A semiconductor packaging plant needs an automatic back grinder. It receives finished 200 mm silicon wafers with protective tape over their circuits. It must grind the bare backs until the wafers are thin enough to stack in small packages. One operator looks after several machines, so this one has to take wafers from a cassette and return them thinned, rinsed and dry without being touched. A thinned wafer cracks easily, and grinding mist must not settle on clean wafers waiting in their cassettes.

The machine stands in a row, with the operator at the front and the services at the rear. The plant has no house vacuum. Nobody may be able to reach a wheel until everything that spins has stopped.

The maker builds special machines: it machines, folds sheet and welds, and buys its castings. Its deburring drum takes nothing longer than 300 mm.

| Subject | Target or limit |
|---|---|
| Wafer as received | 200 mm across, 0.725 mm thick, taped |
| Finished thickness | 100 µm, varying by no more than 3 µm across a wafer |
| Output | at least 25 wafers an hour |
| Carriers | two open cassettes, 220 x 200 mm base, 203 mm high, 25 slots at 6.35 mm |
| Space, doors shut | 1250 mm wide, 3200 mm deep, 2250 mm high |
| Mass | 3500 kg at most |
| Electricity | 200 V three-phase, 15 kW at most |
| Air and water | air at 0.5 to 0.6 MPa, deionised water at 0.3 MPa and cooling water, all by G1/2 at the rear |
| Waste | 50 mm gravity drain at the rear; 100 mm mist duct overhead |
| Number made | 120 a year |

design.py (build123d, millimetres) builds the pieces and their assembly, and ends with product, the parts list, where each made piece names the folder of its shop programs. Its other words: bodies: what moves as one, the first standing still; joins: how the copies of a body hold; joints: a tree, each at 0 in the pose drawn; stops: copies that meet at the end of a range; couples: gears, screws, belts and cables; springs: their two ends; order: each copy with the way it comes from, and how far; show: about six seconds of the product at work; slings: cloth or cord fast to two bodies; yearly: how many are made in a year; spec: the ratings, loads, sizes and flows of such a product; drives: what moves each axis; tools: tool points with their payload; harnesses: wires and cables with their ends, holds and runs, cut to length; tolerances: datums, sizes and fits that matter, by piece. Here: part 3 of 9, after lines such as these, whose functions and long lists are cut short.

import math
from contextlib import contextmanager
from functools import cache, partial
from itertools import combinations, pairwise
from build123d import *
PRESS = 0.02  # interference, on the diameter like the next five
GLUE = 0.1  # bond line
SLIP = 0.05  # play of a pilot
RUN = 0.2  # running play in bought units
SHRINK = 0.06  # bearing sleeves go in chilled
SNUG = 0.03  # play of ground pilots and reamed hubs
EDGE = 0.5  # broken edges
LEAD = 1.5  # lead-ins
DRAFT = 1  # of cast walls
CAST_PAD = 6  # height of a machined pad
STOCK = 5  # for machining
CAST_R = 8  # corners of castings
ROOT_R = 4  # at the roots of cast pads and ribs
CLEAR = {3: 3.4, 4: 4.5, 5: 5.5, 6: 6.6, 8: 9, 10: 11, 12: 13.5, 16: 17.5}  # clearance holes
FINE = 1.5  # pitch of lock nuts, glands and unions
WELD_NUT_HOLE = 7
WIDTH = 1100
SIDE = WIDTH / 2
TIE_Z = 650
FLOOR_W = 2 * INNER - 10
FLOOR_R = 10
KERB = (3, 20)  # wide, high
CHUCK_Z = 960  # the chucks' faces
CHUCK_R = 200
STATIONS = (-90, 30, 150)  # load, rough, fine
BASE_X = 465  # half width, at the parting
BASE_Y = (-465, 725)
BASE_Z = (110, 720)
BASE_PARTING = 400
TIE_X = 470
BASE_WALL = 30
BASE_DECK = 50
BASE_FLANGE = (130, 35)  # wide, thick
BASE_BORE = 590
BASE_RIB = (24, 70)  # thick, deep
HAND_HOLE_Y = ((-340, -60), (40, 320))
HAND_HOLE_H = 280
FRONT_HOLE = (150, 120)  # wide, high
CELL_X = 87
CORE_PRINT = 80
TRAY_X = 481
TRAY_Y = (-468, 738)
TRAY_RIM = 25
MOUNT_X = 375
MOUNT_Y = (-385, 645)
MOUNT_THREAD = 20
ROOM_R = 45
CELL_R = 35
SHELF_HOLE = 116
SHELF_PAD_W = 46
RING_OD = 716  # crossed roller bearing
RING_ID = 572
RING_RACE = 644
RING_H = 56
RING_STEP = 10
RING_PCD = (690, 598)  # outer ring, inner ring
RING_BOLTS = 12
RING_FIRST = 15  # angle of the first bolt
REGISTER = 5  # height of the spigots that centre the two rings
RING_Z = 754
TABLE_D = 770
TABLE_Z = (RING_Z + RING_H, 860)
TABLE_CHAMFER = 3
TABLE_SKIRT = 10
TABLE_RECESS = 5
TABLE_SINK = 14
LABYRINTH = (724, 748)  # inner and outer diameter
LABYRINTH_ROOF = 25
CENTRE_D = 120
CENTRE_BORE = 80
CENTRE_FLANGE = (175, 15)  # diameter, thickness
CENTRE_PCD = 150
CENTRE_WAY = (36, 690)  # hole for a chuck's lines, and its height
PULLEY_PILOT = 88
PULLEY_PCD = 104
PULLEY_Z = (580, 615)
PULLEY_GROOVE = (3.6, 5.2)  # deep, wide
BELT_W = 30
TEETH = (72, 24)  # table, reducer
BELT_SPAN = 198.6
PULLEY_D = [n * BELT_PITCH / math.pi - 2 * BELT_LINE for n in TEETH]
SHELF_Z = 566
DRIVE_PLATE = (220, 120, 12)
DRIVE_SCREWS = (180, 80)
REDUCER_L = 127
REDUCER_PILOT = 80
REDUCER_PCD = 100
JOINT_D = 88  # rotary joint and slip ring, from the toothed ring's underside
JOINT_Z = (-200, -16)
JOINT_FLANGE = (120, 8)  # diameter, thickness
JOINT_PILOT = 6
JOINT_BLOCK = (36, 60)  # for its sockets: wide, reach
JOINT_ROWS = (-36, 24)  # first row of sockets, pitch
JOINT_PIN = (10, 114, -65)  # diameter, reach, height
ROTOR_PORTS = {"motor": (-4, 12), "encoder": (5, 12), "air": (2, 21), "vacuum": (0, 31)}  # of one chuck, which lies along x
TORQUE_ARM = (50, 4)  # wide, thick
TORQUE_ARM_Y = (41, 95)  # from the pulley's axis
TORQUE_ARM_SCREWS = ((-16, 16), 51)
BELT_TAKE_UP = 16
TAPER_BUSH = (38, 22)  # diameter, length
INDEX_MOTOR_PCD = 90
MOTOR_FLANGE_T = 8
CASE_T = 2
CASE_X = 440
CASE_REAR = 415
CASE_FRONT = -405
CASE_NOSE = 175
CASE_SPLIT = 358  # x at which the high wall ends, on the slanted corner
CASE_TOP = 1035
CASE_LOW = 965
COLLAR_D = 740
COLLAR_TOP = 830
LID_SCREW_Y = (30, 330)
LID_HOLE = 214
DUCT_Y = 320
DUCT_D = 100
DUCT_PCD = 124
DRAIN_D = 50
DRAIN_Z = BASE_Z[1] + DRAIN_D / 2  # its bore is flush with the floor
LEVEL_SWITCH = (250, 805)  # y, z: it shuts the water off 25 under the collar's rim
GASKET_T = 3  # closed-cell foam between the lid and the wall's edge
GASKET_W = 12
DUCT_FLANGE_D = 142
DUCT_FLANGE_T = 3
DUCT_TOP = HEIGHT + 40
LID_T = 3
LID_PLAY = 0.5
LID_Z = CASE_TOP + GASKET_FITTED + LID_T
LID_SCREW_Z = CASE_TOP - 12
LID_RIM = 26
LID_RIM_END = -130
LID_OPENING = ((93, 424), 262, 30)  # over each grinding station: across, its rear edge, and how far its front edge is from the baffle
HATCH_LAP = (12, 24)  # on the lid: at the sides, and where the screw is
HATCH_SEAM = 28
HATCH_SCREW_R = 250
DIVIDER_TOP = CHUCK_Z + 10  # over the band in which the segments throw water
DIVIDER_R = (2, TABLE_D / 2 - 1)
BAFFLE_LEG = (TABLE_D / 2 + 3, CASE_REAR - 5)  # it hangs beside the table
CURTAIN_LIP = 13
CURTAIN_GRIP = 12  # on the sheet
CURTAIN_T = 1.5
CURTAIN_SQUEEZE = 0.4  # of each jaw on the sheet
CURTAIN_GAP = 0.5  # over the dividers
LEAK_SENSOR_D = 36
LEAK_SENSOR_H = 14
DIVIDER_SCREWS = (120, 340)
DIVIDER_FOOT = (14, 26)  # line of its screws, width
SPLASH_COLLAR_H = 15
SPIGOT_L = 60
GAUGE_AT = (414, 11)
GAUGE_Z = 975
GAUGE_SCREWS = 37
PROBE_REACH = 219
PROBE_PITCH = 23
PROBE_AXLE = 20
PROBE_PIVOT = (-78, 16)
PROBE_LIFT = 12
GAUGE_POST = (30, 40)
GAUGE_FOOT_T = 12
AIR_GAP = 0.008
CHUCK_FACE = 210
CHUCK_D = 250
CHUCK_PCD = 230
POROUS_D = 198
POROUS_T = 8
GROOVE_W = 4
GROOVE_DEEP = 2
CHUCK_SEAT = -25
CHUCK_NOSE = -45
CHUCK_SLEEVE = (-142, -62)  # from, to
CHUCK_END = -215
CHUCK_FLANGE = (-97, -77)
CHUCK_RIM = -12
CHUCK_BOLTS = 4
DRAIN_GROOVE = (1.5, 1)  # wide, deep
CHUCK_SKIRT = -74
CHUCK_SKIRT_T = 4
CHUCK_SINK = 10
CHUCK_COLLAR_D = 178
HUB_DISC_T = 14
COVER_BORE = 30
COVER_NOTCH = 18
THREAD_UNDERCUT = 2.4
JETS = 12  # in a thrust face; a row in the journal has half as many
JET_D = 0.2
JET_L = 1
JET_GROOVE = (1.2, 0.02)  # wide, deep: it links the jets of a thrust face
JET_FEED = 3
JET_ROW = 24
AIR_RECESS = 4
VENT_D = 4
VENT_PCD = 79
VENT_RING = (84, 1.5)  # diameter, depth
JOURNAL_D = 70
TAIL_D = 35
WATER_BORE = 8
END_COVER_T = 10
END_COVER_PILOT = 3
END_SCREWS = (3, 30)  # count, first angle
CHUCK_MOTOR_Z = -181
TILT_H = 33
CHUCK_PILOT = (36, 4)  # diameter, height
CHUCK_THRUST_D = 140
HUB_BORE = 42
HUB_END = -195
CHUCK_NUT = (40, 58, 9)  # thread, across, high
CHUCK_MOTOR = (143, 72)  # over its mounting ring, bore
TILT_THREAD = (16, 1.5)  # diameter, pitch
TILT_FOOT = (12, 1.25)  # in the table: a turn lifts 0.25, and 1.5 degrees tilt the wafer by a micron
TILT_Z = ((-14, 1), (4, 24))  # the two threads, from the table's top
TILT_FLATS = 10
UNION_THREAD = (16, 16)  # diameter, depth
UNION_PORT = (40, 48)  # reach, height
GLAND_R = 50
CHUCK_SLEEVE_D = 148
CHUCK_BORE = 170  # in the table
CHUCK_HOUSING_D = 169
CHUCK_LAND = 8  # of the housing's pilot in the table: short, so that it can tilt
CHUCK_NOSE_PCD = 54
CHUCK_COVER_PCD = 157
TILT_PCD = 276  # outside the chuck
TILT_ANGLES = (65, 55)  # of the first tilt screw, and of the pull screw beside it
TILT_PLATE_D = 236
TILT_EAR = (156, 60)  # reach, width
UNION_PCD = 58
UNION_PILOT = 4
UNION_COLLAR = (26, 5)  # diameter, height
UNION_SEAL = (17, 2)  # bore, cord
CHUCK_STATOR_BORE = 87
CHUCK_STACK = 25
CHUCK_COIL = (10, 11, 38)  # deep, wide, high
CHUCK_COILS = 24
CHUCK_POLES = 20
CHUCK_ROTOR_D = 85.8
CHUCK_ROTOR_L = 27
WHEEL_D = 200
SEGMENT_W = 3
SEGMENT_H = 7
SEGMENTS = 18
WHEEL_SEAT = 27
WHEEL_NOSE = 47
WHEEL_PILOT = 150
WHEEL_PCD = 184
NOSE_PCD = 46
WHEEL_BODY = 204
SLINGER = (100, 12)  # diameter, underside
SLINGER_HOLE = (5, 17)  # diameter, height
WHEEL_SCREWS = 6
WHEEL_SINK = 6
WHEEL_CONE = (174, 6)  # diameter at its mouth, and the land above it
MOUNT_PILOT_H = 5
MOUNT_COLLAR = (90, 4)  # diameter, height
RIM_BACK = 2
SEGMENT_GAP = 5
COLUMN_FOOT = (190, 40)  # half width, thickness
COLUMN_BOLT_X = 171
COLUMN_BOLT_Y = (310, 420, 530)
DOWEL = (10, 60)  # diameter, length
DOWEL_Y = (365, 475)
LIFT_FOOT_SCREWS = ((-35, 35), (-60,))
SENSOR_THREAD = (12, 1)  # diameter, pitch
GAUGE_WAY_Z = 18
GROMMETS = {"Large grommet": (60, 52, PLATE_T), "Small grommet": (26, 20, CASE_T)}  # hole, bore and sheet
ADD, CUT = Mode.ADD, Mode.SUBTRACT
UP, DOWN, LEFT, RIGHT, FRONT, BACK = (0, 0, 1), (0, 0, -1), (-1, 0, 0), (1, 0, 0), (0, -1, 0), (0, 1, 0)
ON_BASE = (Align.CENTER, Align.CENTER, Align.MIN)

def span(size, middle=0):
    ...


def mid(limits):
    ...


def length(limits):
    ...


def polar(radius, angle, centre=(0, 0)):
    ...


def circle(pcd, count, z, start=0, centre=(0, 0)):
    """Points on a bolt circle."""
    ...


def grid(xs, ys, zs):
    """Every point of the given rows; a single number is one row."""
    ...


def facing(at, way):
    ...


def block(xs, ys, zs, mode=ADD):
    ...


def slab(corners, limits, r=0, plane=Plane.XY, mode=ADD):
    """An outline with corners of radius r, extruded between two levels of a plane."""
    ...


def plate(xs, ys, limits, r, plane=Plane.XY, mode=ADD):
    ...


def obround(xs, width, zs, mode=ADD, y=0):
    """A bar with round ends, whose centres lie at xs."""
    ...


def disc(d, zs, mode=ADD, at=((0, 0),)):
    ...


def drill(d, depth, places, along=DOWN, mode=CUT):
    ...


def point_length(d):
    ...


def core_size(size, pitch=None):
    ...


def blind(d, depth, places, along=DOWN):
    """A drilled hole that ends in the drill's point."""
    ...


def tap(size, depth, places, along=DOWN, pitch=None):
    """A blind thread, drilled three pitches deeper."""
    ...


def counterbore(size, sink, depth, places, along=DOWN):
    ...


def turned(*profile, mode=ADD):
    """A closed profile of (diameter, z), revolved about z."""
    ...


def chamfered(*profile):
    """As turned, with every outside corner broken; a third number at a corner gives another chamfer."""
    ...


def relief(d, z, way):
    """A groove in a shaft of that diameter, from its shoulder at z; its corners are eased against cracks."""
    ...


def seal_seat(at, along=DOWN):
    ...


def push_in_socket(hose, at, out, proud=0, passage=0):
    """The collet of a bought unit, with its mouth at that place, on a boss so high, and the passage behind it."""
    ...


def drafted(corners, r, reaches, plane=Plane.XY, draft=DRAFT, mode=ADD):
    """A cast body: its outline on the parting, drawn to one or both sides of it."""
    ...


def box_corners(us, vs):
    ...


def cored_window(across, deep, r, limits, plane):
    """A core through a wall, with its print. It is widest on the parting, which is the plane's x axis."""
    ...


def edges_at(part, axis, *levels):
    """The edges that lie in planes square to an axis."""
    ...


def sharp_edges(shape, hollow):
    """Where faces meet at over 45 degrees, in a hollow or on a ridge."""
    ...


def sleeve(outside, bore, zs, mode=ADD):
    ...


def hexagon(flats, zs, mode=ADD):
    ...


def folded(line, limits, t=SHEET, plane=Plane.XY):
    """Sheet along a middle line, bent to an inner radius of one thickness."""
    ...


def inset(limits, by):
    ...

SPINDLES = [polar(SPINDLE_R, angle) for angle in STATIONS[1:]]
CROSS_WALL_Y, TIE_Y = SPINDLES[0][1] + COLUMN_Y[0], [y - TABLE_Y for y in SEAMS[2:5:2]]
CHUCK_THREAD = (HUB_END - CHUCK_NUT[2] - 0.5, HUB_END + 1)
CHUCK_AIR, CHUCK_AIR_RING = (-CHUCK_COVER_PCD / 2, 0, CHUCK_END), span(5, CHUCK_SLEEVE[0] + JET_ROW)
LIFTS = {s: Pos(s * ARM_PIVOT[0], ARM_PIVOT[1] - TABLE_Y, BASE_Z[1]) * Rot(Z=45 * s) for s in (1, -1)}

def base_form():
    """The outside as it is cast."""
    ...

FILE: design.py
@cache
def base_core():
    """One room under the table, and three cells behind the wall that carries the columns' faces."""
    (lip, lip_t), (rib, rib_deep), parting = BASE_FLANGE, BASE_RIB, Plane.XY.offset(BASE_PARTING)
    levels = (BASE_Z[0] + lip_t, BASE_Z[1] - BASE_DECK)
    xs, ys, reaches = inset(span(2 * BASE_X), BASE_WALL), (BASE_Y[0] + BASE_WALL, CROSS_WALL_Y), [z - BASE_PARTING for z in levels]
    cells = [inset(cell, BASE_WALL / 2) for cell in ((xs[0] - BASE_WALL / 2, -CELL_X), span(2 * CELL_X), (CELL_X, xs[1] + BASE_WALL / 2))]
    along_x, along_y = Plane(parting.origin, BACK, RIGHT), Plane(parting.origin, LEFT, BACK)
    shelf = (SHELF_Z - CAST_PAD - BASE_WALL, SHELF_Z - CAST_PAD)
    with BuildPart() as part:
        drafted(box_corners(xs, ys), ROOM_R, reaches, parting)
        for cell in cells:
            drafted(box_corners(cell, (CROSS_WALL_Y + BASE_WALL, BASE_Y[1] - BASE_WALL)), CELL_R, reaches, parting)
        fillet(edges_at(part, Axis.Z, *levels), 2 * CAST_R)
        for s in (1, -1):  # ribs: up each side and under the deck to the bearing's ring, and from the ring to the columns' wall
            wall, inner, under = s * BASE_X, s * (xs[1] - rib_deep), levels[1] - rib_deep
            slab([(wall, levels[0]), (inner, levels[0]), (inner, under), (s * (BASE_BORE / 2 + 12), levels[1]), (wall, levels[1])],
                 span(rib, -mid((HAND_HOLE_Y[0][1], HAND_HOLE_Y[1][0]))), plane=Plane.XZ, mode=CUT)
            slab([(ys[1] + 10, under - 30), (ys[1] + 10, levels[1]), (ys[1] - 3.5 * rib_deep, levels[1])], span(rib, s * SPINDLES[0][0]), plane=Plane.YZ, mode=CUT)
            slab([(BASE_Y[0], shelf[0]), (60 - BELT_SPAN, shelf[0]), (BASE_Y[0], shelf[0] - 200)], span(rib, s * DRIVE_PLATE[0] / 2), plane=Plane.YZ, mode=CUT)
            plate(span(SHELF_PAD_W, s * DRIVE_SCREWS[0] / 2), span(DRIVE_PLATE[1], -BELT_SPAN), (shelf[1], SHELF_Z + STOCK), CAST_R, mode=CUT)
        plate(span(DRIVE_PLATE[0] + 50), (BASE_Y[0], 80 - BELT_SPAN), shelf, 15, mode=CUT)  # shelf of the index drive
        plate(span(SHELF_HOLE), span(SHELF_HOLE, -BELT_SPAN), shelf, 12)
        fillet(sharp_edges(part.part, hollow=False), ROOT_R)
        turned((0, levels[1]), (BASE_BORE + 4, levels[1]), (BASE_BORE - 4, RING_Z + 40), (0, RING_Z + 40))
        drafted(box_corners(inset(span(2 * BASE_X), lip), (BASE_Y[0] + lip, ys[1] - 60)), 60, [-lip_t - 40], Plane.XY.offset(levels[0]), 2 * DRAFT)
        for hole in HAND_HOLE_Y:  # hand holes, which also take the slings
            cored_window(hole, HAND_HOLE_H, 60, span(2 * (BASE_X + CORE_PRINT)), along_x)
        for cell in cells:
            cored_window(inset(cell, 36), HAND_HOLE_H, 28, (ys[1] - 20, BASE_Y[1] + CORE_PRINT), along_y)
        cored_window(span(FRONT_HOLE[0]), FRONT_HOLE[1], 40, (BASE_Y[0] - CORE_PRINT, ys[0] + 20), along_y)
    return part.part


def column_dowels(z, at=(0, 0)):
    return [(at[0] + s * COLUMN_BOLT_X, at[1] + y, z) for s, y in zip((-1, 1), DOWEL_Y)]


def ring_bolts(k, z):
    """Of the table bearing's outer (0) or inner (1) ring."""
    return circle(RING_PCD[k], RING_BOLTS, z, RING_FIRST)


def base_threads():
    """Blind threads: size, depth, places and direction."""
    top = BASE_Z[1]
    return [(12, 32, ring_bolts(0, RING_Z), DOWN),
            (10, 22, grid(span(DRIVE_SCREWS[0]), span(DRIVE_SCREWS[1], -BELT_SPAN), SHELF_Z), DOWN),
            (16, 34, [p for x, y in SPINDLES for p in grid(span(2 * COLUMN_BOLT_X, x), [y + v for v in COLUMN_BOLT_Y], top)], DOWN),
            (8, 22, grid(span(2 * GAUGE_AT[0]), span(2 * GAUGE_SCREWS, GAUGE_AT[1]), top), DOWN),
            (8, 22, [tuple((at * Pos(p)).position) for at in LIFTS.values() for p in grid(*LIFT_FOOT_SCREWS, 0)], DOWN),
            *[(10, 20, grid(s * TIE_X, TIE_Y, TIE_Z), (-s, 0, 0)) for s in (1, -1)]]


def base_faces():
    """What is milled off: the direction of each face, and the box of stock on it."""
    low, top = BASE_Z
    return [(DOWN, span(2 * BASE_X), BASE_Y, (low - STOCK, low)),
            (UP, span(DRIVE_PLATE[0] + 8), span(DRIVE_PLATE[1] + 2, -BELT_SPAN), (SHELF_Z, SHELF_Z + STOCK)),
            *[((s, 0, 0), sorted((s * TIE_X, s * (TIE_X + 3 * STOCK))), BASE_Y, (BASE_PARTING - 1, top)) for s in (1, -1)]]


def make_base():
    with BuildPart() as part:
        add(base_form())
        add(base_core(), mode=CUT)
        for _, *stock in base_faces():
            block(*stock, CUT)
        sleeve(2 * length(BASE_Y), RING_OD + 24, (BASE_Z[1], BASE_Z[1] + STOCK), CUT)  # the pads, milled in one pass round the ring
        sleeve(RING_OD + 24, RING_RACE, (RING_Z, RING_Z + STOCK), CUT)  # the bearing's seat, round the spigot that centres its outer ring
        drill(MOUNT_THREAD, BASE_FLANGE[1], grid(span(2 * MOUNT_X), MOUNT_Y, BASE_Z[0]), UP)
        for thread in base_threads():
            tap(*thread)
        drill(DOWEL[0], DOWEL[1] - COLUMN_FOOT[1] + 4, [p for at in SPINDLES for p in column_dowels(BASE_Z[1], at)])
    return part.part


def make_drip_tray():
    x = TRAY_X - CASE_T / 2
    with BuildPart() as part:  # a channel, shut by two ends that are welded in tight; the mounts' holes are bedded in sealant
        folded([(-x, TRAY_RIM), (-x, CASE_T / 2), (x, CASE_T / 2), (x, TRAY_RIM)], (-TRAY_Y[1], -TRAY_Y[0]), CASE_T, Plane.XZ)
        drill(22, CASE_T, grid(span(2 * MOUNT_X), MOUNT_Y, CASE_T))
    return part.part


def make_tray_end():
    with BuildPart() as part:
        block(span(2 * (TRAY_X - CASE_T)), span(CASE_T), (CASE_T, TRAY_RIM))
        fillet(part.edges().filter_by(Axis.Y).group_by(Axis.Z)[0], CASE_T)
    return part.part


def make_kerb(ys):
    """A rubber dam, glued round a floor plate, which makes a pan of it."""
    with BuildPart() as part:
        plate(span(FLOOR_W), ys, (0, KERB[1]), FLOOR_R)
        plate(inset(span(FLOOR_W), KERB[0]), inset(ys, KERB[0]), (0, KERB[1]), FLOOR_R - KERB[0], mode=CUT)
    return part.part


def make_leak_sensor():
    with BuildPart() as part:  # water runs under its prism by the channel
        chamfered((0, 0), (LEAK_SENSOR_D, 0, 0), (LEAK_SENSOR_D, LEAK_SENSOR_H, 3), (0, LEAK_SENSOR_H))
        block(span(LEAK_SENSOR_D), span(LEAK_SENSOR_D / 4), (0, EDGE), CUT)
    return part.part


def make_machine_mount():
    with BuildPart() as part:
        turned((0, 0), (160, 0), (160, 30), (130, 45), (20, 50), (20, 170), (0, 170))
        hexagon(30, (49, 66))
    return part.part


def race(play):
    d = RING_RACE + play
    return [(d, RING_H / 2 - 10), (d + 20, RING_H / 2), (d, RING_H / 2 + 10)]


def make_table_bearing_outer():
    top = RING_H - RING_STEP
    with BuildPart() as part:
        turned((RING_RACE + GLUE, 0), *race(GLUE), (RING_RACE + GLUE, top), (RING_OD, top), (RING_OD, 0))
        counterbore(12, 13, top, ring_bolts(0, top))
    return part.part


def make_table_bearing_inner():
    with BuildPart() as part:
        turned((RING_RACE, RING_STEP), *race(0), (RING_RACE, RING_H), (RING_ID, RING_H), (RING_ID, RING_STEP))
        drill(12, 30, ring_bolts(1, RING_H))
    return part.part


def table_profile():
    """The skirt hangs over the water case's collar as a labyrinth; the register inside it fits the bearing's inner ring, and the recess centres the shaft."""
    t, (inner, outer), register = length(TABLE_Z), LABYRINTH, RING_RACE + 2 * SLIP
    return [(0, 0), (TABLE_D - 2 * TABLE_CHAMFER, 0), (TABLE_D, -TABLE_CHAMFER), (TABLE_D, -t - TABLE_SKIRT), (outer, -t - TABLE_SKIRT), (outer, -LABYRINTH_ROOF), (inner, -LABYRINTH_ROOF),
            (inner, -t - REGISTER), (register + 2 * LEAD, -t - REGISTER), (register, LEAD - t - REGISTER), (register, -t), (CENTRE_D, -t), (CENTRE_D, TABLE_RECESS - t), (0, TABLE_RECESS - t)]


def table_threads():
    t = length(TABLE_Z)
    return [(10, 23, circle(CENTRE_PCD, 3, -t, 90), UP),
            (TILT_FOOT[0], 18, [p for angle in STATIONS for p in tilt_screws(0, 0, angle, polar(CHUCK_R, angle))], DOWN, TILT_FOOT[1]),
            (8, 20, [p for angle in STATIONS for p in tilt_screws(1, 0, angle, polar(CHUCK_R, angle))], DOWN),
            (5, 12, [tuple((Rot(Z=angle + 60) * Pos(r, DIVIDER_FOOT[0])).position) for angle in STATIONS for r in DIVIDER_SCREWS], DOWN),
            (12, 22, [(0, 0, 0)], DOWN)]  # for an eye bolt


def make_index_table():
    t = length(TABLE_Z)
    with BuildPart() as part:
        turned(*table_profile())
        counterbore(12, TABLE_SINK, t, ring_bolts(1, 0))
        disc(CHUCK_BORE, (-t, 0), CUT, [polar(CHUCK_R, angle) for angle in STATIONS])
        for thread in table_threads():
            tap(*thread)
    return part.part


def make_divider():
    with BuildPart() as part:
        folded([(DIVIDER_FOOT[1], CASE_T / 2), (0, CASE_T / 2), (0, DIVIDER_TOP - TABLE_Z[1])], DIVIDER_R, CASE_T, Plane.YZ)
        drill(CLEAR[5], CASE_T, grid(DIVIDER_SCREWS, DIVIDER_FOOT[0], CASE_T))
    return part.part


def make_centre_shaft():
    end, (flange, t), (way, way_z) = PULLEY_Z[1] - TABLE_Z[0], CENTRE_FLANGE, CENTRE_WAY
    with BuildPart() as part:
        chamfered((CENTRE_BORE, 4, 1), (CENTRE_D - SLIP, 4, 1), (CENTRE_D - SLIP, 0), (flange, 0), (flange, -t), (CENTRE_D, -t, 3), (CENTRE_D, end),
                  (PULLEY_PILOT - SLIP, end), (PULLEY_PILOT - SLIP, end - 4, 1), (CENTRE_BORE, end - 4, LEAD))
        drill(CLEAR[10], t, circle(CENTRE_PCD, 3, 0, 90))
        tap(6, 15, circle(PULLEY_PCD, 6, end), UP)
        for angle in STATIONS:  # each chuck's hoses and cables go down the bore
            drill(way, CENTRE_D, [(0, 0, way_z - TABLE_Z[0])], (*polar(1, angle), 0))
    return part.part


def toothed(k):
    disc(PULLEY_D[k], (0, length(PULLEY_Z)))
    with BuildSketch() as grooves:
        with PolarLocations(PULLEY_D[k] / 2, TEETH[k]):
            SlotOverall(2 * PULLEY_GROOVE[0], PULLEY_GROOVE[1])
    extrude(grooves.sketch, length(PULLEY_Z), mode=CUT)


def make_toothed_ring():
    high = length(PULLEY_Z)
    with BuildPart() as part:
        toothed(0)
        turned((0, 0), (PULLEY_PILOT + 2, 0), (PULLEY_PILOT, 1), (PULLEY_PILOT, high - 1), (PULLEY_PILOT + 2, high), (0, high), mode=CUT)
        drill(CLEAR[6], high, circle(PULLEY_PCD, 6, high))
    return part.part


def make_index_pulley():
    with BuildPart() as part:
        toothed(1)
        for zs in ((0, 1.5), (length(PULLEY_Z) - 1.5, length(PULLEY_Z))):
            disc(PULLEY_D[1] + 7, zs)
        disc(22, (0, length(PULLEY_Z)), CUT)
        block(span(6), (0, 13.8), (0, length(PULLEY_Z)), CUT)
        sleeve(TAPER_BUSH[0] + EDGE, TAPER_BUSH[0], span(2 * EDGE, length(PULLEY_Z)), CUT)  # the slit taper bush, which two grub screws draw tight on the shaft
        block(span(1.5), (-TAPER_BUSH[0] / 2, 0), span(2 * TAPER_BUSH[1], length(PULLEY_Z)), CUT)
        drill(6, 3, circle(TAPER_BUSH[0], 2, length(PULLEY_Z)))
    return part.part


def make_index_belt():
    lean = math.degrees(math.asin((PULLEY_D[0] - PULLEY_D[1]) / 2 / BELT_SPAN))
    with BuildPart() as part:
        for grow, mode in ((2.4, ADD), (0, CUT)):
            big, small, far = PULLEY_D[0] / 2 + grow, PULLEY_D[1] / 2 + grow, (0, -BELT_SPAN)
            with BuildSketch():
                with BuildLine():
                    a = ThreePointArc(polar(big, -lean), polar(big, 90), polar(big, 180 + lean))
                    b = ThreePointArc(polar(small, 180 + lean, far), polar(small, 270, far), polar(small, -lean, far))
                    Line(a @ 1, b @ 0)
                    Line(b @ 1, a @ 0)
                make_face()
            extrude(amount=BELT_W / 2, both=True, mode=mode)
    return part.part


def make_drive_plate():
    w, d, t = DRIVE_PLATE
    with BuildPart() as part:
        plate(span(w), span(d), (0, t), 5)
        disc(REDUCER_PILOT + SLIP, (0, t), CUT)
        drill(6, t, circle(REDUCER_PCD, 4, t, 45) + grid(*TORQUE_ARM_SCREWS, t))
        with BuildSketch():  # slots to tension the belt
            with GridLocations(*DRIVE_SCREWS, 2, 2):
                SlotCenterToCenter(BELT_TAKE_UP, CLEAR[10], rotation=90)
        extrude(amount=t, mode=CUT)
    return part.part


def make_torque_arm():
    """On the drive plate. Its fork keeps the rotary joint's body from turning, and comes off for a change of belt."""
    (wide, t), (heel, reach), top, pin = TORQUE_ARM, TORQUE_ARM_Y, DRIVE_PLATE[2], PULLEY_Z[0] + JOINT_PIN[2] - SHELF_Z
    with BuildPart() as part:
        folded([(heel, top + t / 2), (reach, top + t / 2), (reach, pin - 15)], span(wide), t, Plane.YZ)
        drill(CLEAR[6], t, grid(*TORQUE_ARM_SCREWS, top + t))
        plate((pin - 30, pin + 12), span(JOINT_PIN[0] + RUN), span(t, reach), 3, Plane.ZX, CUT)
    return part.part


def rotor_port(angle, line):
    return tuple((Rot(Z=angle) * Pos(*ROTOR_PORTS[line], JOINT_PILOT)).position)


def joint_port(row, column):
    """On the rotary joint's body: plugs in the column -1, hoses in the column 1."""
    return (column * JOINT_BLOCK[0] / 4, JOINT_BLOCK[1], JOINT_ROWS[0] - row * JOINT_ROWS[1])


def joint_core(play):
    return [(50 + play, JOINT_Z[1] - 12), (60 + play, JOINT_Z[1] - 12), (60 + play, JOINT_Z[0] + 12), (0, JOINT_Z[0] + 12)]


def make_joint_rotor():
    (flange, t), pilot = JOINT_FLANGE, PULLEY_PILOT - SLIP
    with BuildPart() as part:
        turned((0, JOINT_PILOT), (pilot, JOINT_PILOT), (pilot, 0), (flange, 0), (flange, -t), (50, -t), *joint_core(0))
        drill(CLEAR[6], t, circle(PULLEY_PCD, 6, 0))
        for angle in STATIONS:
            push_in_socket(6, rotor_port(angle, "air"), UP)
            push_in_socket(8, rotor_port(angle, "vacuum"), UP)
    return part.part


def make_joint_body():
    high, (pin, reach, level) = JOINT_Z[1], JOINT_PIN
    with BuildPart() as part:
        disc(JOINT_D, JOINT_Z)
        plate(span(JOINT_BLOCK[0]), (0, JOINT_BLOCK[1]), inset(JOINT_Z, 4), 2)
        drill(pin, reach, [(0, 0, level)], FRONT, ADD)
        turned((0, high), (50 + RUN, high), *joint_core(RUN), mode=CUT)
        for row in range(2 * len(STATIONS)):
            push_in_socket(6 + 2 * (row % 2), joint_port(row, 1), BACK)
    return part.part


def make_reducer_case():
    with BuildPart() as part:
        plate(span(90), span(90), (-MOTOR_FLANGE_T, 0), 6)
        disc(REDUCER_PILOT, (0, 10))
        disc(86, (-90, -MOTOR_FLANGE_T))
        plate(span(90), span(90), (-REDUCER_L, -90), 6)
        drill(CLEAR[6], MOTOR_FLANGE_T, circle(REDUCER_PCD, 4, 0, 45))
        drill(6, 14, circle(INDEX_MOTOR_PCD, 4, -REDUCER_L, 45), UP)
        turned((0, 10), (22 + RUN, 10), (22 + RUN, -20), (40 + RUN, -20), (40 + RUN, 4 - REDUCER_L), (70 + SLIP, 4 - REDUCER_L), (70 + SLIP, -REDUCER_L), (0, -REDUCER_L), mode=CUT)
    return part.part


def make_reducer_output():
    with BuildPart() as part:
        turned((0, 48), (22, 48), (22, -20), (40, -20), (40, -70), (0, -70))
        disc(30, (10.5, PULLEY_Z[0] - SHELF_Z))  # the pulley stands on this shoulder
        block(span(6), (0, 13.5), (17, 45))
    return part.part


def make_reducer_input():
    with BuildPart() as part:
        turned((0, -70.5), (40, -70.5), (40, 6 - REDUCER_L), (19, 6 - REDUCER_L), (19, 42 - REDUCER_L), (0, 42 - REDUCER_L))
    return part.part


def servo_case(square, long, pcd, screw, pilot, shaft):
    """Flange on z = 0, shaft toward +z, plugs toward +y."""
    with BuildPart() as part:
        plate(span(square), span(square), (20 - long, 0), 4)
        drill(2 * CLEAR[screw], long, circle(pcd, 4, -MOTOR_FLANGE_T, 45))
        plate(span(0.6 * square), span(square - 4), (-long, 20 - long), 4)
        disc(pilot, (0, 3))
        drill(CLEAR[screw], MOTOR_FLANGE_T, circle(pcd, 4, 0, 45))
        for z in (-0.4 * long, 28 - long):
            block(span(18), span(18, square / 2), span(12, z))
        disc(shaft + RUN, (-long, 3), CUT)
        disc(2 * shaft + RUN, (25 - long, -15), CUT)
    return part.part


def make_index_motor_case():
    return servo_case(80, 112, INDEX_MOTOR_PCD, 6, 70, 19)


def make_index_motor_shaft():
    with BuildPart() as part:
        disc(19, (-110, 35))
        disc(38, (-87, -15))
    return part.part


# ---------------------------------------------------------------- Water case and gauges

def case_front_line(inward):
    x, y, nose = CASE_X - inward, CASE_FRONT + inward, CASE_NOSE - inward * math.tan(math.radians(22.5))
    return [(-x, y + x - nose), (-nose, y), (nose, y), (x, y + x - nose)]


def case_rear_line(inward):
    """The high wall round both grinding stations."""
    x, y = case_front_line(inward)[-1]
    side = [(CASE_SPLIT, y + CASE_SPLIT - x), (x, y), (x, CASE_REAR - inward)]
    return [(-u, v) for u, v in side] + side[::-1]


def make_case_floor():
    with BuildPart() as part:
        slab([*case_front_line(-3), (CASE_X + 3, CASE_REAR + 3), (-CASE_X - 3, CASE_REAR + 3)], (0, CASE_T), 5)
        disc(COLLAR_D - 2 * CASE_T - 4, (0, CASE_T), CUT)
        block(span(DRAIN_D), (CASE_REAR, CASE_REAR + 3), (0, CASE_T), CUT)
        drill(CLEAR[8], CASE_T, grid(span(2 * GAUGE_AT[0]), span(2 * GAUGE_SCREWS, GAUGE_AT[1]), CASE_T))
    return part.part


def make_case_collar():
    with BuildPart() as part:
        sleeve(COLLAR_D, COLLAR_D - 2 * CASE_T, (CASE_T, COLLAR_TOP - BASE_Z[1]))
    return part.part


def make_case_front_wall():
    first, *_, last = case_rear_line(CASE_T / 2)
    with BuildPart() as part:
        folded([first, *case_front_line(CASE_T / 2)[1:3], last], (CASE_T, CASE_LOW - BASE_Z[1]), CASE_T)
    return part.part


def make_case_rear_wall():
    with BuildPart() as part:
        folded(case_rear_line(CASE_T / 2), (CASE_T, CASE_TOP - BASE_Z[1]), CASE_T)
        drill(DRAIN_D - 2 * CASE_T, CASE_T, [(0, CASE_REAR, DRAIN_Z - BASE_Z[1])], FRONT)
        block(span(12), (CASE_REAR - CASE_T, CASE_REAR), (CASE_T, DRAIN_D / 2), CUT)
        drill(SENSOR_THREAD[0] + EDGE, CASE_T, [(CASE_X, LEVEL_SWITCH[0], LEVEL_SWITCH[1] - BASE_Z[1])], LEFT)
        drill(WELD_NUT_HOLE, 2 * CASE_X, grid(CASE_X, LID_SCREW_Y, LID_SCREW_Z - BASE_Z[1]), LEFT)
        drill(GROMMETS["Small grommet"][0], 2 * CASE_X, [(CASE_X, GAUGE_AT[1], GAUGE_Z + GAUGE_WAY_Z - BASE_Z[1])], LEFT)
    return part.part


def make_drain_spigot():
    with BuildPart() as part:
        sleeve(DRAIN_D, DRAIN_D - 2 * CASE_T, (0, SPIGOT_L))
    return part.part


def make_level_switch():
    with BuildPart() as part:  # its flange seals on the wall
        turned((0, -17), (10, -12), (SENSOR_THREAD[0], -12), (SENSOR_THREAD[0], 0), (0, 0))
        hexagon(19, (0, 7))
    return part.part


def behind_baffle(x, by):
    """The point at x on a line that lies so far behind the right front baffle."""
    slope = math.radians(STATIONS[1])
    return (x, by / math.cos(slope) - x * math.tan(slope))


def lid_opening(rear, side_lap=0, front_lap=0):
    """The right one; with laps, a hatch over it."""
    (inner, outer), by = inset(LID_OPENING[0], -side_lap), LID_OPENING[2] - front_lap
    corner = case_front_line(CASE_X - outer)[-1]
    tip = (corner[0] - corner[1] + behind_baffle(0, by)[1]) / (1 + math.tan(math.radians(STATIONS[1])))
    return [(inner, rear), behind_baffle(inner, by), behind_baffle(tip, by), corner, (outer, rear)]


def hatch_screws(s, z):
    """Of the gauge hatch and the wheel hatch of one side."""
    places = (behind_baffle(HATCH_SCREW_R, LID_OPENING[2] - HATCH_LAP[1] / 2), (SPINDLES[0][0], LID_OPENING[1] + HATCH_LAP[1] / 2))
    return [(s * x, y, z) for x, y in places]


def make_case_lid():
    t, (tip, corner) = LID_T, case_rear_line(0)[:-3:-1]
    x, y = CASE_X + LID_PLAY + t / 2, CASE_REAR + LID_PLAY + t / 2
    side, rear = x - 1.5 * t, y - 1.5 * t
    wing = [(side, LID_RIM_END), (side, LID_RIM_END - t), (CASE_X, LID_RIM_END - t), corner, tip]
    with BuildPart() as part:  # a frame that stays on; it carries the baffles, the duct and the hatches
        folded([(-x, -LID_RIM), (-x, -t / 2), (x, -t / 2), (x, -LID_RIM)], (-rear, -LID_RIM_END), t, Plane.XZ)
        folded([(0, -t / 2), (y, -t / 2), (y, -LID_RIM)], span(2 * side), t, Plane.YZ)
        slab(wing + [(-u, v) for u, v in wing[::-1]], (-t, 0))
        slab([tip, (0, tip[1] - behind_baffle(tip[0], 0)[1]), (-tip[0], tip[1])], (-t, 0), mode=CUT)  # the load station stays open
        for s in (1, -1):
            slab([(s * u, v) for u, v in lid_opening(LID_OPENING[1])], (-t, 0), 10, mode=CUT)
            drill(5, t, hatch_screws(s, 0))
        disc(DUCT_D - 2 * CASE_T, (-t, 0), CUT, [(0, DUCT_Y)])
        drill(5, t, circle(DUCT_PCD, 3, 0, 0, (0, DUCT_Y)))
        drill(CLEAR[5], WIDTH, grid(SIDE, LID_SCREW_Y, LID_SCREW_Z - LID_Z), LEFT)
    return part.part


def make_gauge_hatch():
    with BuildPart() as part:  # it lifts straight off; turned over, it serves the left side
        slab(lid_opening(HATCH_SEAM - RUN, *HATCH_LAP), span(CASE_T), 3)
        drill(CLEAR[5], CASE_T, hatch_screws(1, CASE_T / 2)[:1])
    return part.part


def make_wheel_hatch():
    """From the spindle's axis. With the head raised it slides back 70, then out by the wheel door."""
    y = SPINDLES[0][1]
    with BuildPart() as part:
        plate(span(length(LID_OPENING[0]) + 2 * HATCH_LAP[0]), (HATCH_SEAM - y, LID_OPENING[1] + HATCH_LAP[1] - y), (0, CASE_T), 3)
        disc(LID_HOLE, (0, CASE_T), CUT)
        drill(CLEAR[5], CASE_T, [(0, hatch_screws(1, 0)[1][1] - y, CASE_T)])
    return part.part


def make_thumb_screw():
    with BuildPart() as part:  # DIN 464
        chamfered((0, -6), (5, -6), (5, 0), (10, 0, 0), (10, 7.5), (20, 7.5), (20, 11.5), (0, 11.5))
    return part.part


def make_baffle():
    """It hangs from the lid's underside, which is z = 0, over a divider."""
    under, (leg, tip) = LID_Z - LID_T, BAFFLE_LEG
    edge, foot, clear = DIVIDER_TOP + CURTAIN_GAP + CURTAIN_LIP - under, TABLE_Z[0] - TABLE_SKIRT - under, CASE_REAR - GASKET_W - 2
    with BuildPart() as part:
        slab([(DIVIDER_R[0], 0), (DIVIDER_R[0], edge), (leg, edge), (leg, foot), (tip, foot), (tip, -2 * GASKET_T), (clear, -2 * GASKET_T), (clear, 0)], span(CASE_T), 1, Plane.XZ)
    return part.part


def make_lid_gasket():
    """Tape laid under the lid along the wall, whose edge sinks a third into it."""
    outer, inner = case_rear_line(0), case_rear_line(GASKET_W)
    with BuildPart() as part:
        slab(outer, (-GASKET_T, 0))
        fillet([edge for edge in edges_at(part, Axis.Z, 0) if edge.center().Y > outer[0][1] + 1], LID_T - LID_PLAY)
        slab([outer[0], *inner, outer[-1]], (-GASKET_T, 0), mode=CUT)
    return part.part


def edge_seal(t, lip, limits):
    """A push-on profile along x, on the edge at z = 0 of a sheet so thick."""
    inside, outside = t / 2 - CURTAIN_SQUEEZE, t / 2 + CURTAIN_T
    half = [(inside, 0), (inside, CURTAIN_GRIP - 2), (outside, CURTAIN_GRIP), (outside, -CURTAIN_T), (CURTAIN_T / 2, -2 * CURTAIN_T), (CURTAIN_T / 2, -lip)]
    with BuildPart() as part:
        slab(half + [(-y, z) for y, z in half[::-1]], limits, plane=Plane.YZ)
    return part.part


def make_curtain():
    """Its lip closes the gap between a baffle and the divider that stops under it."""
    return edge_seal(CASE_T, CURTAIN_LIP, DIVIDER_R)


def make_splash_collar():
    with BuildPart() as part:
        sleeve(LID_HOLE + 4 * CASE_T, LID_HOLE + 2 * CASE_T, (0, SPLASH_COLLAR_H))
    return part.part


def make_duct_flange():
    with BuildPart() as part:
        sleeve(DUCT_FLANGE_D, DUCT_D - 2 * CASE_T, (0, DUCT_FLANGE_T))
        drill(CLEAR[5], DUCT_FLANGE_T, circle(DUCT_PCD, 3, DUCT_FLANGE_T))
    return part.part


def make_mist_duct():
    with BuildPart() as part:
        sleeve(DUCT_D, DUCT_D - 2 * CASE_T, (DUCT_FLANGE_T, DUCT_TOP - LID_Z))
    return part.part


def make_gauge_foot():
    with BuildPart() as part:
        plate(span(GAUGE_POST[0] + 10), span(2 * GAUGE_SCREWS + 28), (0, GAUGE_FOOT_T), 4)
        drill(CLEAR[8], GAUGE_FOOT_T, grid(0, span(2 * GAUGE_SCREWS), GAUGE_FOOT_T))
    return part.part


def make_gauge_post():
    top = GAUGE_Z - BASE_Z[1] - CASE_T
    with BuildPart() as part:
        block(span(GAUGE_POST[0]), span(GAUGE_POST[1]), (GAUGE_FOOT_T, top))
        tap(5, 12, grid(0, span(PROBE_PITCH), top))
    return part.part


def make_gauge_head():
    """Its probes point along -x and tilt about y."""
    with BuildPart() as part:
        plate((-95, 15), span(56), (0, 42), 5)
        counterbore(5, 6, 42, grid(0, span(PROBE_PITCH), 42))
        drill(8 + RUN, PROBE_AXLE + RUN, grid(PROBE_PIVOT[0], span(PROBE_PITCH, -(PROBE_AXLE + RUN) / 2), PROBE_PIVOT[1]), BACK)
        drill(9, 20, grid(PROBE_PIVOT[0], span(PROBE_PITCH), PROBE_PIVOT[1]), LEFT)
        push_in_socket(4, (15, 0, GAUGE_WAY_Z - 5), RIGHT)
    return part.part


def make_gauge_probes():
    """Each of a head's two probes tilts by itself. One rides on the wafer and one on the chuck's rim, and the gauge takes their difference."""
    x, z = PROBE_PIVOT
    with BuildPart() as part:
        drill(8, PROBE_AXLE, [(x, -PROBE_AXLE / 2, z)], BACK, ADD)
        drill(5, PROBE_REACH + x + 4, [(x, 0, z)], LEFT, ADD)
        drill(3, z + GAUGE_Z - CHUCK_Z - PROBE_LIFT, [(-PROBE_REACH, 0, z)], DOWN, ADD)
    return part.part


# ---------------------------------------------------------------- Chucks and their air spindles

def groove_rings(d):
    return (d - 30, d - 85, d - 140)


def grooves(rings, width, zs):
    """Ring grooves, linked by a cross, that spread the vacuum."""
    with BuildSketch(Plane.XY.offset(zs[0])) as pattern:
        for ring in sorted(rings, reverse=True):
            Circle((ring + width) / 2)
            Circle((ring - width) / 2, mode=CUT)
        for angle in (0, 90):
            SlotCenterToCenter(max(rings) - width / 2, width, rotation=angle)
    extrude(pattern.sketch, length(zs), mode=CUT)


def vacuum_grooves(d, zs):
    grooves(groove_rings(d), GROOVE_W, zs)


def make_porous_plate():
    with BuildPart() as part:  # wafer chuck 200; drawn flat, though the machine grinds it to a cone of a few microns
        disc(POROUS_D - GLUE, (-POROUS_T, 0))
    return part.part

def make_chuck_frame():
    with BuildPart() as part:
        turned((WATER_BORE, CHUCK_SEAT), (CHUCK_D, CHUCK_SEAT), (CHUCK_D, CHUCK_RIM - 1), (CHUCK_D - 2, CHUCK_RIM), (CHUCK_FACE, CHUCK_RIM), (CHUCK_FACE, 0), (POROUS_D, 0),
               (POROUS_D, -POROUS_T), (WATER_BORE, -POROUS_T))
        vacuum_grooves(POROUS_D, (-POROUS_T - GROOVE_DEEP, -POROUS_T))
        drill(CLEAR[6], CHUCK_RIM - CHUCK_SEAT, circle(CHUCK_PCD, CHUCK_BOLTS, CHUCK_RIM, 45))
        with Locations((0, 0, CHUCK_RIM)), PolarLocations((CHUCK_D + CHUCK_FACE) / 4 + 1, CHUCK_BOLTS):  # drain grooves
            Box((CHUCK_D - CHUCK_FACE) / 2, DRAIN_GROOVE[0], 2 * DRAIN_GROOVE[1], mode=CUT)
    return part.part


def make_chuck_base():
    pilot, deep = CHUCK_PILOT
    with BuildPart() as part:  # the skirt throws water clear of the bearing
        chamfered((WATER_BORE, CHUCK_SEAT, 0), (CHUCK_D, CHUCK_SEAT), (CHUCK_D, CHUCK_SKIRT), (CHUCK_D - 2 * CHUCK_SKIRT_T, CHUCK_SKIRT), (CHUCK_D - 2 * CHUCK_SKIRT_T, CHUCK_NOSE, 2), (pilot, CHUCK_NOSE, 1),
                  (pilot, CHUCK_NOSE + deep), (WATER_BORE, CHUCK_NOSE + deep, 0))
        seal_seat((0, 0, CHUCK_SEAT))
        drill(6, CHUCK_SEAT - CHUCK_NOSE, circle(CHUCK_PCD, CHUCK_BOLTS, CHUCK_SEAT, 45))
        counterbore(6, CHUCK_SINK, CHUCK_SEAT - CHUCK_NOSE, circle(CHUCK_NOSE_PCD, 3, CHUCK_SEAT))
    return part.part


def make_chuck_shaft():
    (low, high), seat, thread = CHUCK_SLEEVE, HUB_BORE + PRESS, CHUCK_NUT[0]
    pilot, top = CHUCK_PILOT[0] - SNUG, CHUCK_NOSE + CHUCK_PILOT[1] - GLUE
    with BuildPart() as part:  # its flange is the upper thrust disc
        chamfered((WATER_BORE, top, 0), (pilot, top, 1), (pilot, CHUCK_NOSE, 0.6), (CHUCK_THRUST_D, CHUCK_NOSE), (CHUCK_THRUST_D, high), (JOURNAL_D, high), (JOURNAL_D, low, 1),
                  (seat, low), (seat, CHUCK_THREAD[1] + 4, 1), (thread - THREAD_UNDERCUT, CHUCK_THREAD[1] + 4, 0.4), (thread - THREAD_UNDERCUT, CHUCK_THREAD[1], 0.4), (thread, CHUCK_THREAD[1], 0),
                  (thread, CHUCK_THREAD[0], 1), (TAIL_D, CHUCK_THREAD[0], 0.4), (TAIL_D, CHUCK_END), (WATER_BORE, CHUCK_END, 0))
        relief(JOURNAL_D, high, -1)
        relief(seat, low, -1)
        seal_seat((0, 0, top + GLUE))
        tap(*UNION_THREAD, [(0, 0, CHUCK_END)], UP, FINE)
        tap(6, 13, circle(CHUCK_NOSE_PCD, 3, CHUCK_NOSE))
    return part.part


def jet_circle(outside):
    """The diameter on which the jets of a thrust face lie."""
    return (outside - 2 * AIR_RECESS + VENT_RING[0]) / 2


def air_jets(outside, zs):
    """The jets of a sleeve's journal, and those of its thrust faces: the start, direction and depth of each feed hole, then where the jet is drilled from, and which way."""
    floor, ring, journal, thrust = outside / 2 - AIR_RECESS, jet_circle(outside) / 2, [], []
    flank, tip = floor + AIR_RECESS / 2, JOURNAL_D / 2 + JET_L
    for k, angle in enumerate(range(0, 360, 360 // JETS)):
        inward = Vector(*polar(-1, angle))
        for z, way in zip(zs, (1, -1)):
            row, slant = z + way * JET_ROW, (inward - Vector(0, 0, way)).normalized()
            if k % 2 == 0:
                journal.append(((*polar(floor, angle), row), inward, floor - tip - point_length(JET_FEED), (*polar(tip, angle), row), inward))
            thrust.append(((*polar(flank, angle), z + way * (flank - ring + 2 * JET_L)), slant, (flank - ring) * math.sqrt(2), (*polar(ring, angle), z), Vector(0, 0, way)))
    return journal, thrust


def air_sleeve(outside, zs):
    """Air from the recess round it feeds two rows of jets in the journal and one in each thrust face, where a fine groove spreads it."""
    (low, high), (ring, deep), bore, (journal, thrust) = inset(zs, AIR_GAP), VENT_RING, JOURNAL_D + 2 * AIR_GAP, air_jets(outside, zs)
    lands = inset(zs, thrust[0][0][2] - zs[0] - AIR_RECESS / 2)
    chamfered((bore, low + deep), (ring, low + deep), (ring, low), (outside + SHRINK, low, LEAD), (outside + SHRINK, high), (ring, high), (ring, high - deep), (bore, high - deep))
    turned((outside + 2, lands[0] - 1), *[(outside - 2 * AIR_RECESS, z) for z in inset(lands, AIR_RECESS)], (outside + 2, lands[1] + 1), mode=CUT)
    for kind in (journal, thrust):
        with BuildPart(mode=Mode.PRIVATE) as feed:
            turned((0, -1), (JET_FEED, -1), (JET_FEED, kind[0][2]), (0, kind[0][2] + point_length(JET_FEED)))
        with Locations(*[facing(start, way) for start, way, *_ in kind]):
            add(feed.part, mode=CUT)
    with Locations(*[facing(mouth, way) for *_, mouth, way in journal + thrust]):
        Cylinder(JET_D / 2, 3.5 * JET_L, mode=CUT)
    for z in (low, high):
        sleeve(jet_circle(outside) + JET_GROOVE[0], jet_circle(outside) - JET_GROOVE[0], span(2 * JET_GROOVE[1], z), CUT)


def make_chuck_sleeve():
    """At 0.5 MPa it has 510 N a micron along the axis and 70 across; at half the gap it bears 1650 N along, 240 N across, or 45 N m of tilt."""
    with BuildPart() as part:
        air_sleeve(CHUCK_SLEEVE_D, CHUCK_SLEEVE)
        drill(VENT_D, length(CHUCK_SLEEVE), circle(VENT_PCD, 2, CHUCK_SLEEVE[1], 180 / JETS))  # spent air goes down to the hub's vents
    return part.part


def end_screws(pcd, z):
    return circle(pcd, END_SCREWS[0], z, END_SCREWS[1])


def make_chuck_housing():
    (low, high), over, stator = CHUCK_SLEEVE, CHUCK_FLANGE[1], CHUCK_MOTOR[0] + GLUE
    seat, land = CHUCK_BORE - SLIP, TABLE_Z[1] - CHUCK_Z - CHUCK_LAND
    with BuildPart() as part:  # its collar lies on the tilt plate
        chamfered((CHUCK_SLEEVE_D, high - 1, 1), (CHUCK_COLLAR_D, high - 1), (CHUCK_COLLAR_D, over), (seat, over), (seat, land, 0), (CHUCK_HOUSING_D, land - LEAD),
                  (CHUCK_HOUSING_D, CHUCK_END, 1), (stator, CHUCK_END), (stator, low + AIR_GAP, 0), (CHUCK_SLEEVE_D, low + AIR_GAP))
        relief(seat, over, -1)
        tap(4, 12, end_screws(CHUCK_COVER_PCD, CHUCK_END), UP)
        blind(core_size(6), CHUCK_AIR_RING[1] - CHUCK_END, [CHUCK_AIR], UP)  # bearing air, up the wall to a groove round the sleeve
        drill(6, 8, [CHUCK_AIR], UP)
        sleeve(CHUCK_COVER_PCD, CHUCK_SLEEVE_D - 1, CHUCK_AIR_RING, CUT)
    return part.part


def tilt_screws(k, z, turn=0, centre=(0, 0)):
    """The three tilt screws (0) of a chuck, or its pull screws (1)."""
    return circle(TILT_PCD, 3, z, turn + TILT_ANGLES[k], centre)


def make_tilt_plate():
    (reach, wide), t = TILT_EAR, length(CHUCK_FLANGE)
    with BuildPart() as part:  # shrunk on the housing; its ears stand out from under the chuck, so the tilt is set with the chuck in place
        with BuildSketch() as outline:
            Circle(TILT_PLATE_D / 2)
            with PolarLocations(reach / 2, 3, mid(TILT_ANGLES)):
                Rectangle(reach, wide)
            fillet([v for v in outline.vertices() if abs(v.Y) > 1], 12)
        extrude(amount=t)
        disc(CHUCK_BORE - SLIP - SHRINK, (0, t), CUT)
        drill(TILT_THREAD[0], t, tilt_screws(0, t))
        drill(CLEAR[8], t, tilt_screws(1, t))
    return part.part


def make_chuck_hub():
    top, rotor, shoulder = CHUCK_SLEEVE[0], CHUCK_MOTOR[1] - GLUE, CHUCK_MOTOR_Z + CHUCK_ROTOR_L / 2
    with BuildPart() as part:  # the lower thrust disc, which carries the rotor
        chamfered((HUB_BORE, top, 1), (CHUCK_THRUST_D, top), (CHUCK_THRUST_D, top - HUB_DISC_T), (rotor + 2.1, top - HUB_DISC_T, 1), (rotor + 2.1, shoulder, 0), (rotor, shoulder),
                  (rotor, HUB_END), (HUB_BORE, HUB_END))
        drill(VENT_D, HUB_DISC_T, circle(VENT_PCD, 2, top))
    return part.part


def make_chuck_stator():
    (deep, wide, high), inner = CHUCK_COIL, CHUCK_STATOR_BORE / 2 + 1
    with BuildPart() as coil:
        plate(span(wide), span(high, CHUCK_MOTOR_Z), (inner, inner + deep), 3, Plane.YZ)
    with BuildPart() as part:
        sleeve(CHUCK_MOTOR[0], CHUCK_STATOR_BORE, span(CHUCK_STACK, CHUCK_MOTOR_Z))
        with PolarLocations(0, CHUCK_COILS):
            add(coil.part)
    return part.part


def make_chuck_rotor():
    with BuildPart() as part:
        sleeve(CHUCK_ROTOR_D, CHUCK_MOTOR[1], span(CHUCK_ROTOR_L, CHUCK_MOTOR_Z))
        with Locations((0, 0, CHUCK_MOTOR_Z)), PolarLocations(CHUCK_ROTOR_D / 2, CHUCK_POLES):  # between the magnets
            Box(5, 2, CHUCK_ROTOR_L, mode=CUT)
    return part.part


def union_screws(z, port=0):
    return circle(UNION_PCD, 2, z, port + 40)


def end_cover(d, pilot, pcd, screw, gland, port=0):
    """Shuts a spindle's motor end and centres its union; inside on z = 0. The motor's and the encoder's cable leave by glands, spent air by a hole."""
    t, spigot = END_COVER_T, pilot - SNUG
    chamfered((COVER_BORE, 0), (spigot - 12, 0), (spigot - 12, -END_COVER_PILOT), (spigot, -END_COVER_PILOT), (spigot, 0), (d, 0), (d, t), (COVER_BORE, t))
    counterbore(screw, screw, t, end_screws(pcd, t))
    drill(4, t, union_screws(t, port))
    drill(gland, t, [(0, GLAND_R, t)])
    drill(12, t, [(0, -GLAND_R, t)])
    drill(CLEAR[screw], t, [(*polar(GLAND_R, -25), t)])


def make_chuck_cover():
    with BuildPart() as part:
        end_cover(CHUCK_HOUSING_D, CHUCK_MOTOR[0] + GLUE, CHUCK_COVER_PCD, 4, 12)
        obround((CHUCK_COVER_PCD / 2, CHUCK_HOUSING_D), COVER_NOTCH, (-END_COVER_PILOT, END_COVER_T), CUT)  # passes the air fitting
    return part.part


def make_encoder_ring():
    with BuildPart() as part:
        sleeve(60, TAIL_D + GLUE, (-10, -2))
    return part.part


def make_encoder_head():
    with BuildPart() as part:
        block(span(20), (-44, -30.5), (-10, 0))
        block(span(12), (-GLAND_R - 4, -36), (-13, -10))  # its lead leaves in line with the gland
    return part.part


def make_union_body():
    reach, high = UNION_PORT
    with BuildPart() as part:
        turned((20 + RUN, -UNION_PILOT), (COVER_BORE - SNUG, -UNION_PILOT), (COVER_BORE - SNUG, 0), (70, 0), (70, 6), (45, 6), (45, high + 10), (0, high + 10), (0, high + 4), (13, high + 4), (13, 40),
               (28 + RUN, 40), (28 + RUN, 10), (20 + RUN, 10))
        drill(14, reach - 20, [(reach, 0, high)], LEFT, ADD)
        drill(8, 16, [(reach, 0, high)], LEFT)
        drill(6, reach, [(reach, 0, high)], LEFT)
        drill(3, 6, [(-23, 0, 34)], RIGHT)  # leak port: what passes the face seal comes out here, outside the motor
        drill(CLEAR[4], 6, union_screws(6))
    return part.part


def make_union_rotor():
    (collar, high), (bore, cord), seat = UNION_COLLAR, UNION_SEAL, -END_COVER_T
    with BuildPart() as part:
        turned((WATER_BORE, seat - 12), (16, seat - 12), (16, seat), (collar, seat), (collar, seat + high), (20, seat + high), (20, 10), (28, 10), (28, 40), (WATER_BORE, 40))
        sleeve(bore + 2.6 * cord, bore, (seat, seat + 0.75 * cord), CUT)
        with Locations((0, 0, seat + cord / 2)):  # its captive O-ring seals on the shaft's end, squeezed by a quarter
            Torus((bore + 1.3 * cord) / 2, cord / 2)
    return part.part


def make_tilt_screw():
    (lower, upper), foot, d = TILT_Z, TILT_FOOT[0], TILT_THREAD[0]
    with BuildPart() as part:  # a differential screw
        chamfered((0, lower[0]), (foot, lower[0], 1), (foot, lower[1], 0), (foot - 2, lower[1]), (foot - 2, upper[0]), (d, upper[0], 1), (d, upper[1], 1), (0, upper[1]))
        hexagon(TILT_FLATS, (upper[1], TILT_H))
    return part.part


# ---------------------------------------------------------------- Wheel spindles

def make_diamond_rim():
    with BuildPart() as part:  # the water leaves between its segments
        sleeve(WHEEL_D, WHEEL_D - 2 * SEGMENT_W, (0, SEGMENT_H + RIM_BACK))
        with PolarLocations(WHEEL_D / 2, SEGMENTS):
            Box(4 * SEGMENT_W, SEGMENT_GAP, SEGMENT_H, align=ON_BASE, mode=CUT)
    return part.part


def make_wheel_ring():
    seat = SEGMENT_H + RIM_BACK
    with BuildPart() as part:  # the lip holds the rim against its own pull; the cone inside leads the water to the segments
        chamfered((WHEEL_PILOT, WHEEL_SEAT, 1), (WHEEL_BODY, WHEEL_SEAT), (WHEEL_BODY, SEGMENT_H), (WHEEL_D + GLUE, SEGMENT_H), (WHEEL_D + GLUE, seat), (WHEEL_CONE[0], seat), (WHEEL_PILOT, WHEEL_SEAT - WHEEL_CONE[1]))
        drill(6, WHEEL_SEAT - seat, circle(WHEEL_PCD, WHEEL_SCREWS, WHEEL_SEAT))
    return part.part


def make_wheel_mount():
    (slinger, under), (hole, hole_z), (collar, high), pilot = SLINGER, SLINGER_HOLE, MOUNT_COLLAR, WHEEL_PILOT - SLIP
    with BuildPart() as part:
        chamfered((0, under), (slinger, under), (slinger, WHEEL_SEAT - MOUNT_PILOT_H), (pilot, WHEEL_SEAT - MOUNT_PILOT_H, 1), (pilot, WHEEL_SEAT), (WHEEL_BODY, WHEEL_SEAT),
                  (WHEEL_BODY, WHEEL_NOSE), (collar, WHEEL_NOSE), (collar - high, WHEEL_NOSE + high), (JOURNAL_D, WHEEL_NOSE + high), (JOURNAL_D, WHEEL_NOSE), (0, WHEEL_NOSE))
        counterbore(6, WHEEL_SINK, WHEEL_NOSE - WHEEL_SEAT, circle(WHEEL_PCD, WHEEL_SCREWS, WHEEL_NOSE))
        counterbore(8, WHEEL_SEAT - under, WHEEL_NOSE - under, circle(NOSE_PCD, 4, under, 45), UP)
        blind(WATER_BORE, WHEEL_NOSE - hole_z, [(0, 0, WHEEL_NOSE)])
        drill(hole, slinger, [(slinger / 2, 0, hole_z)], LEFT)  # grinding water
        drill(hole, slinger, [(0, slinger / 2, hole_z)], FRONT)
    return part.part
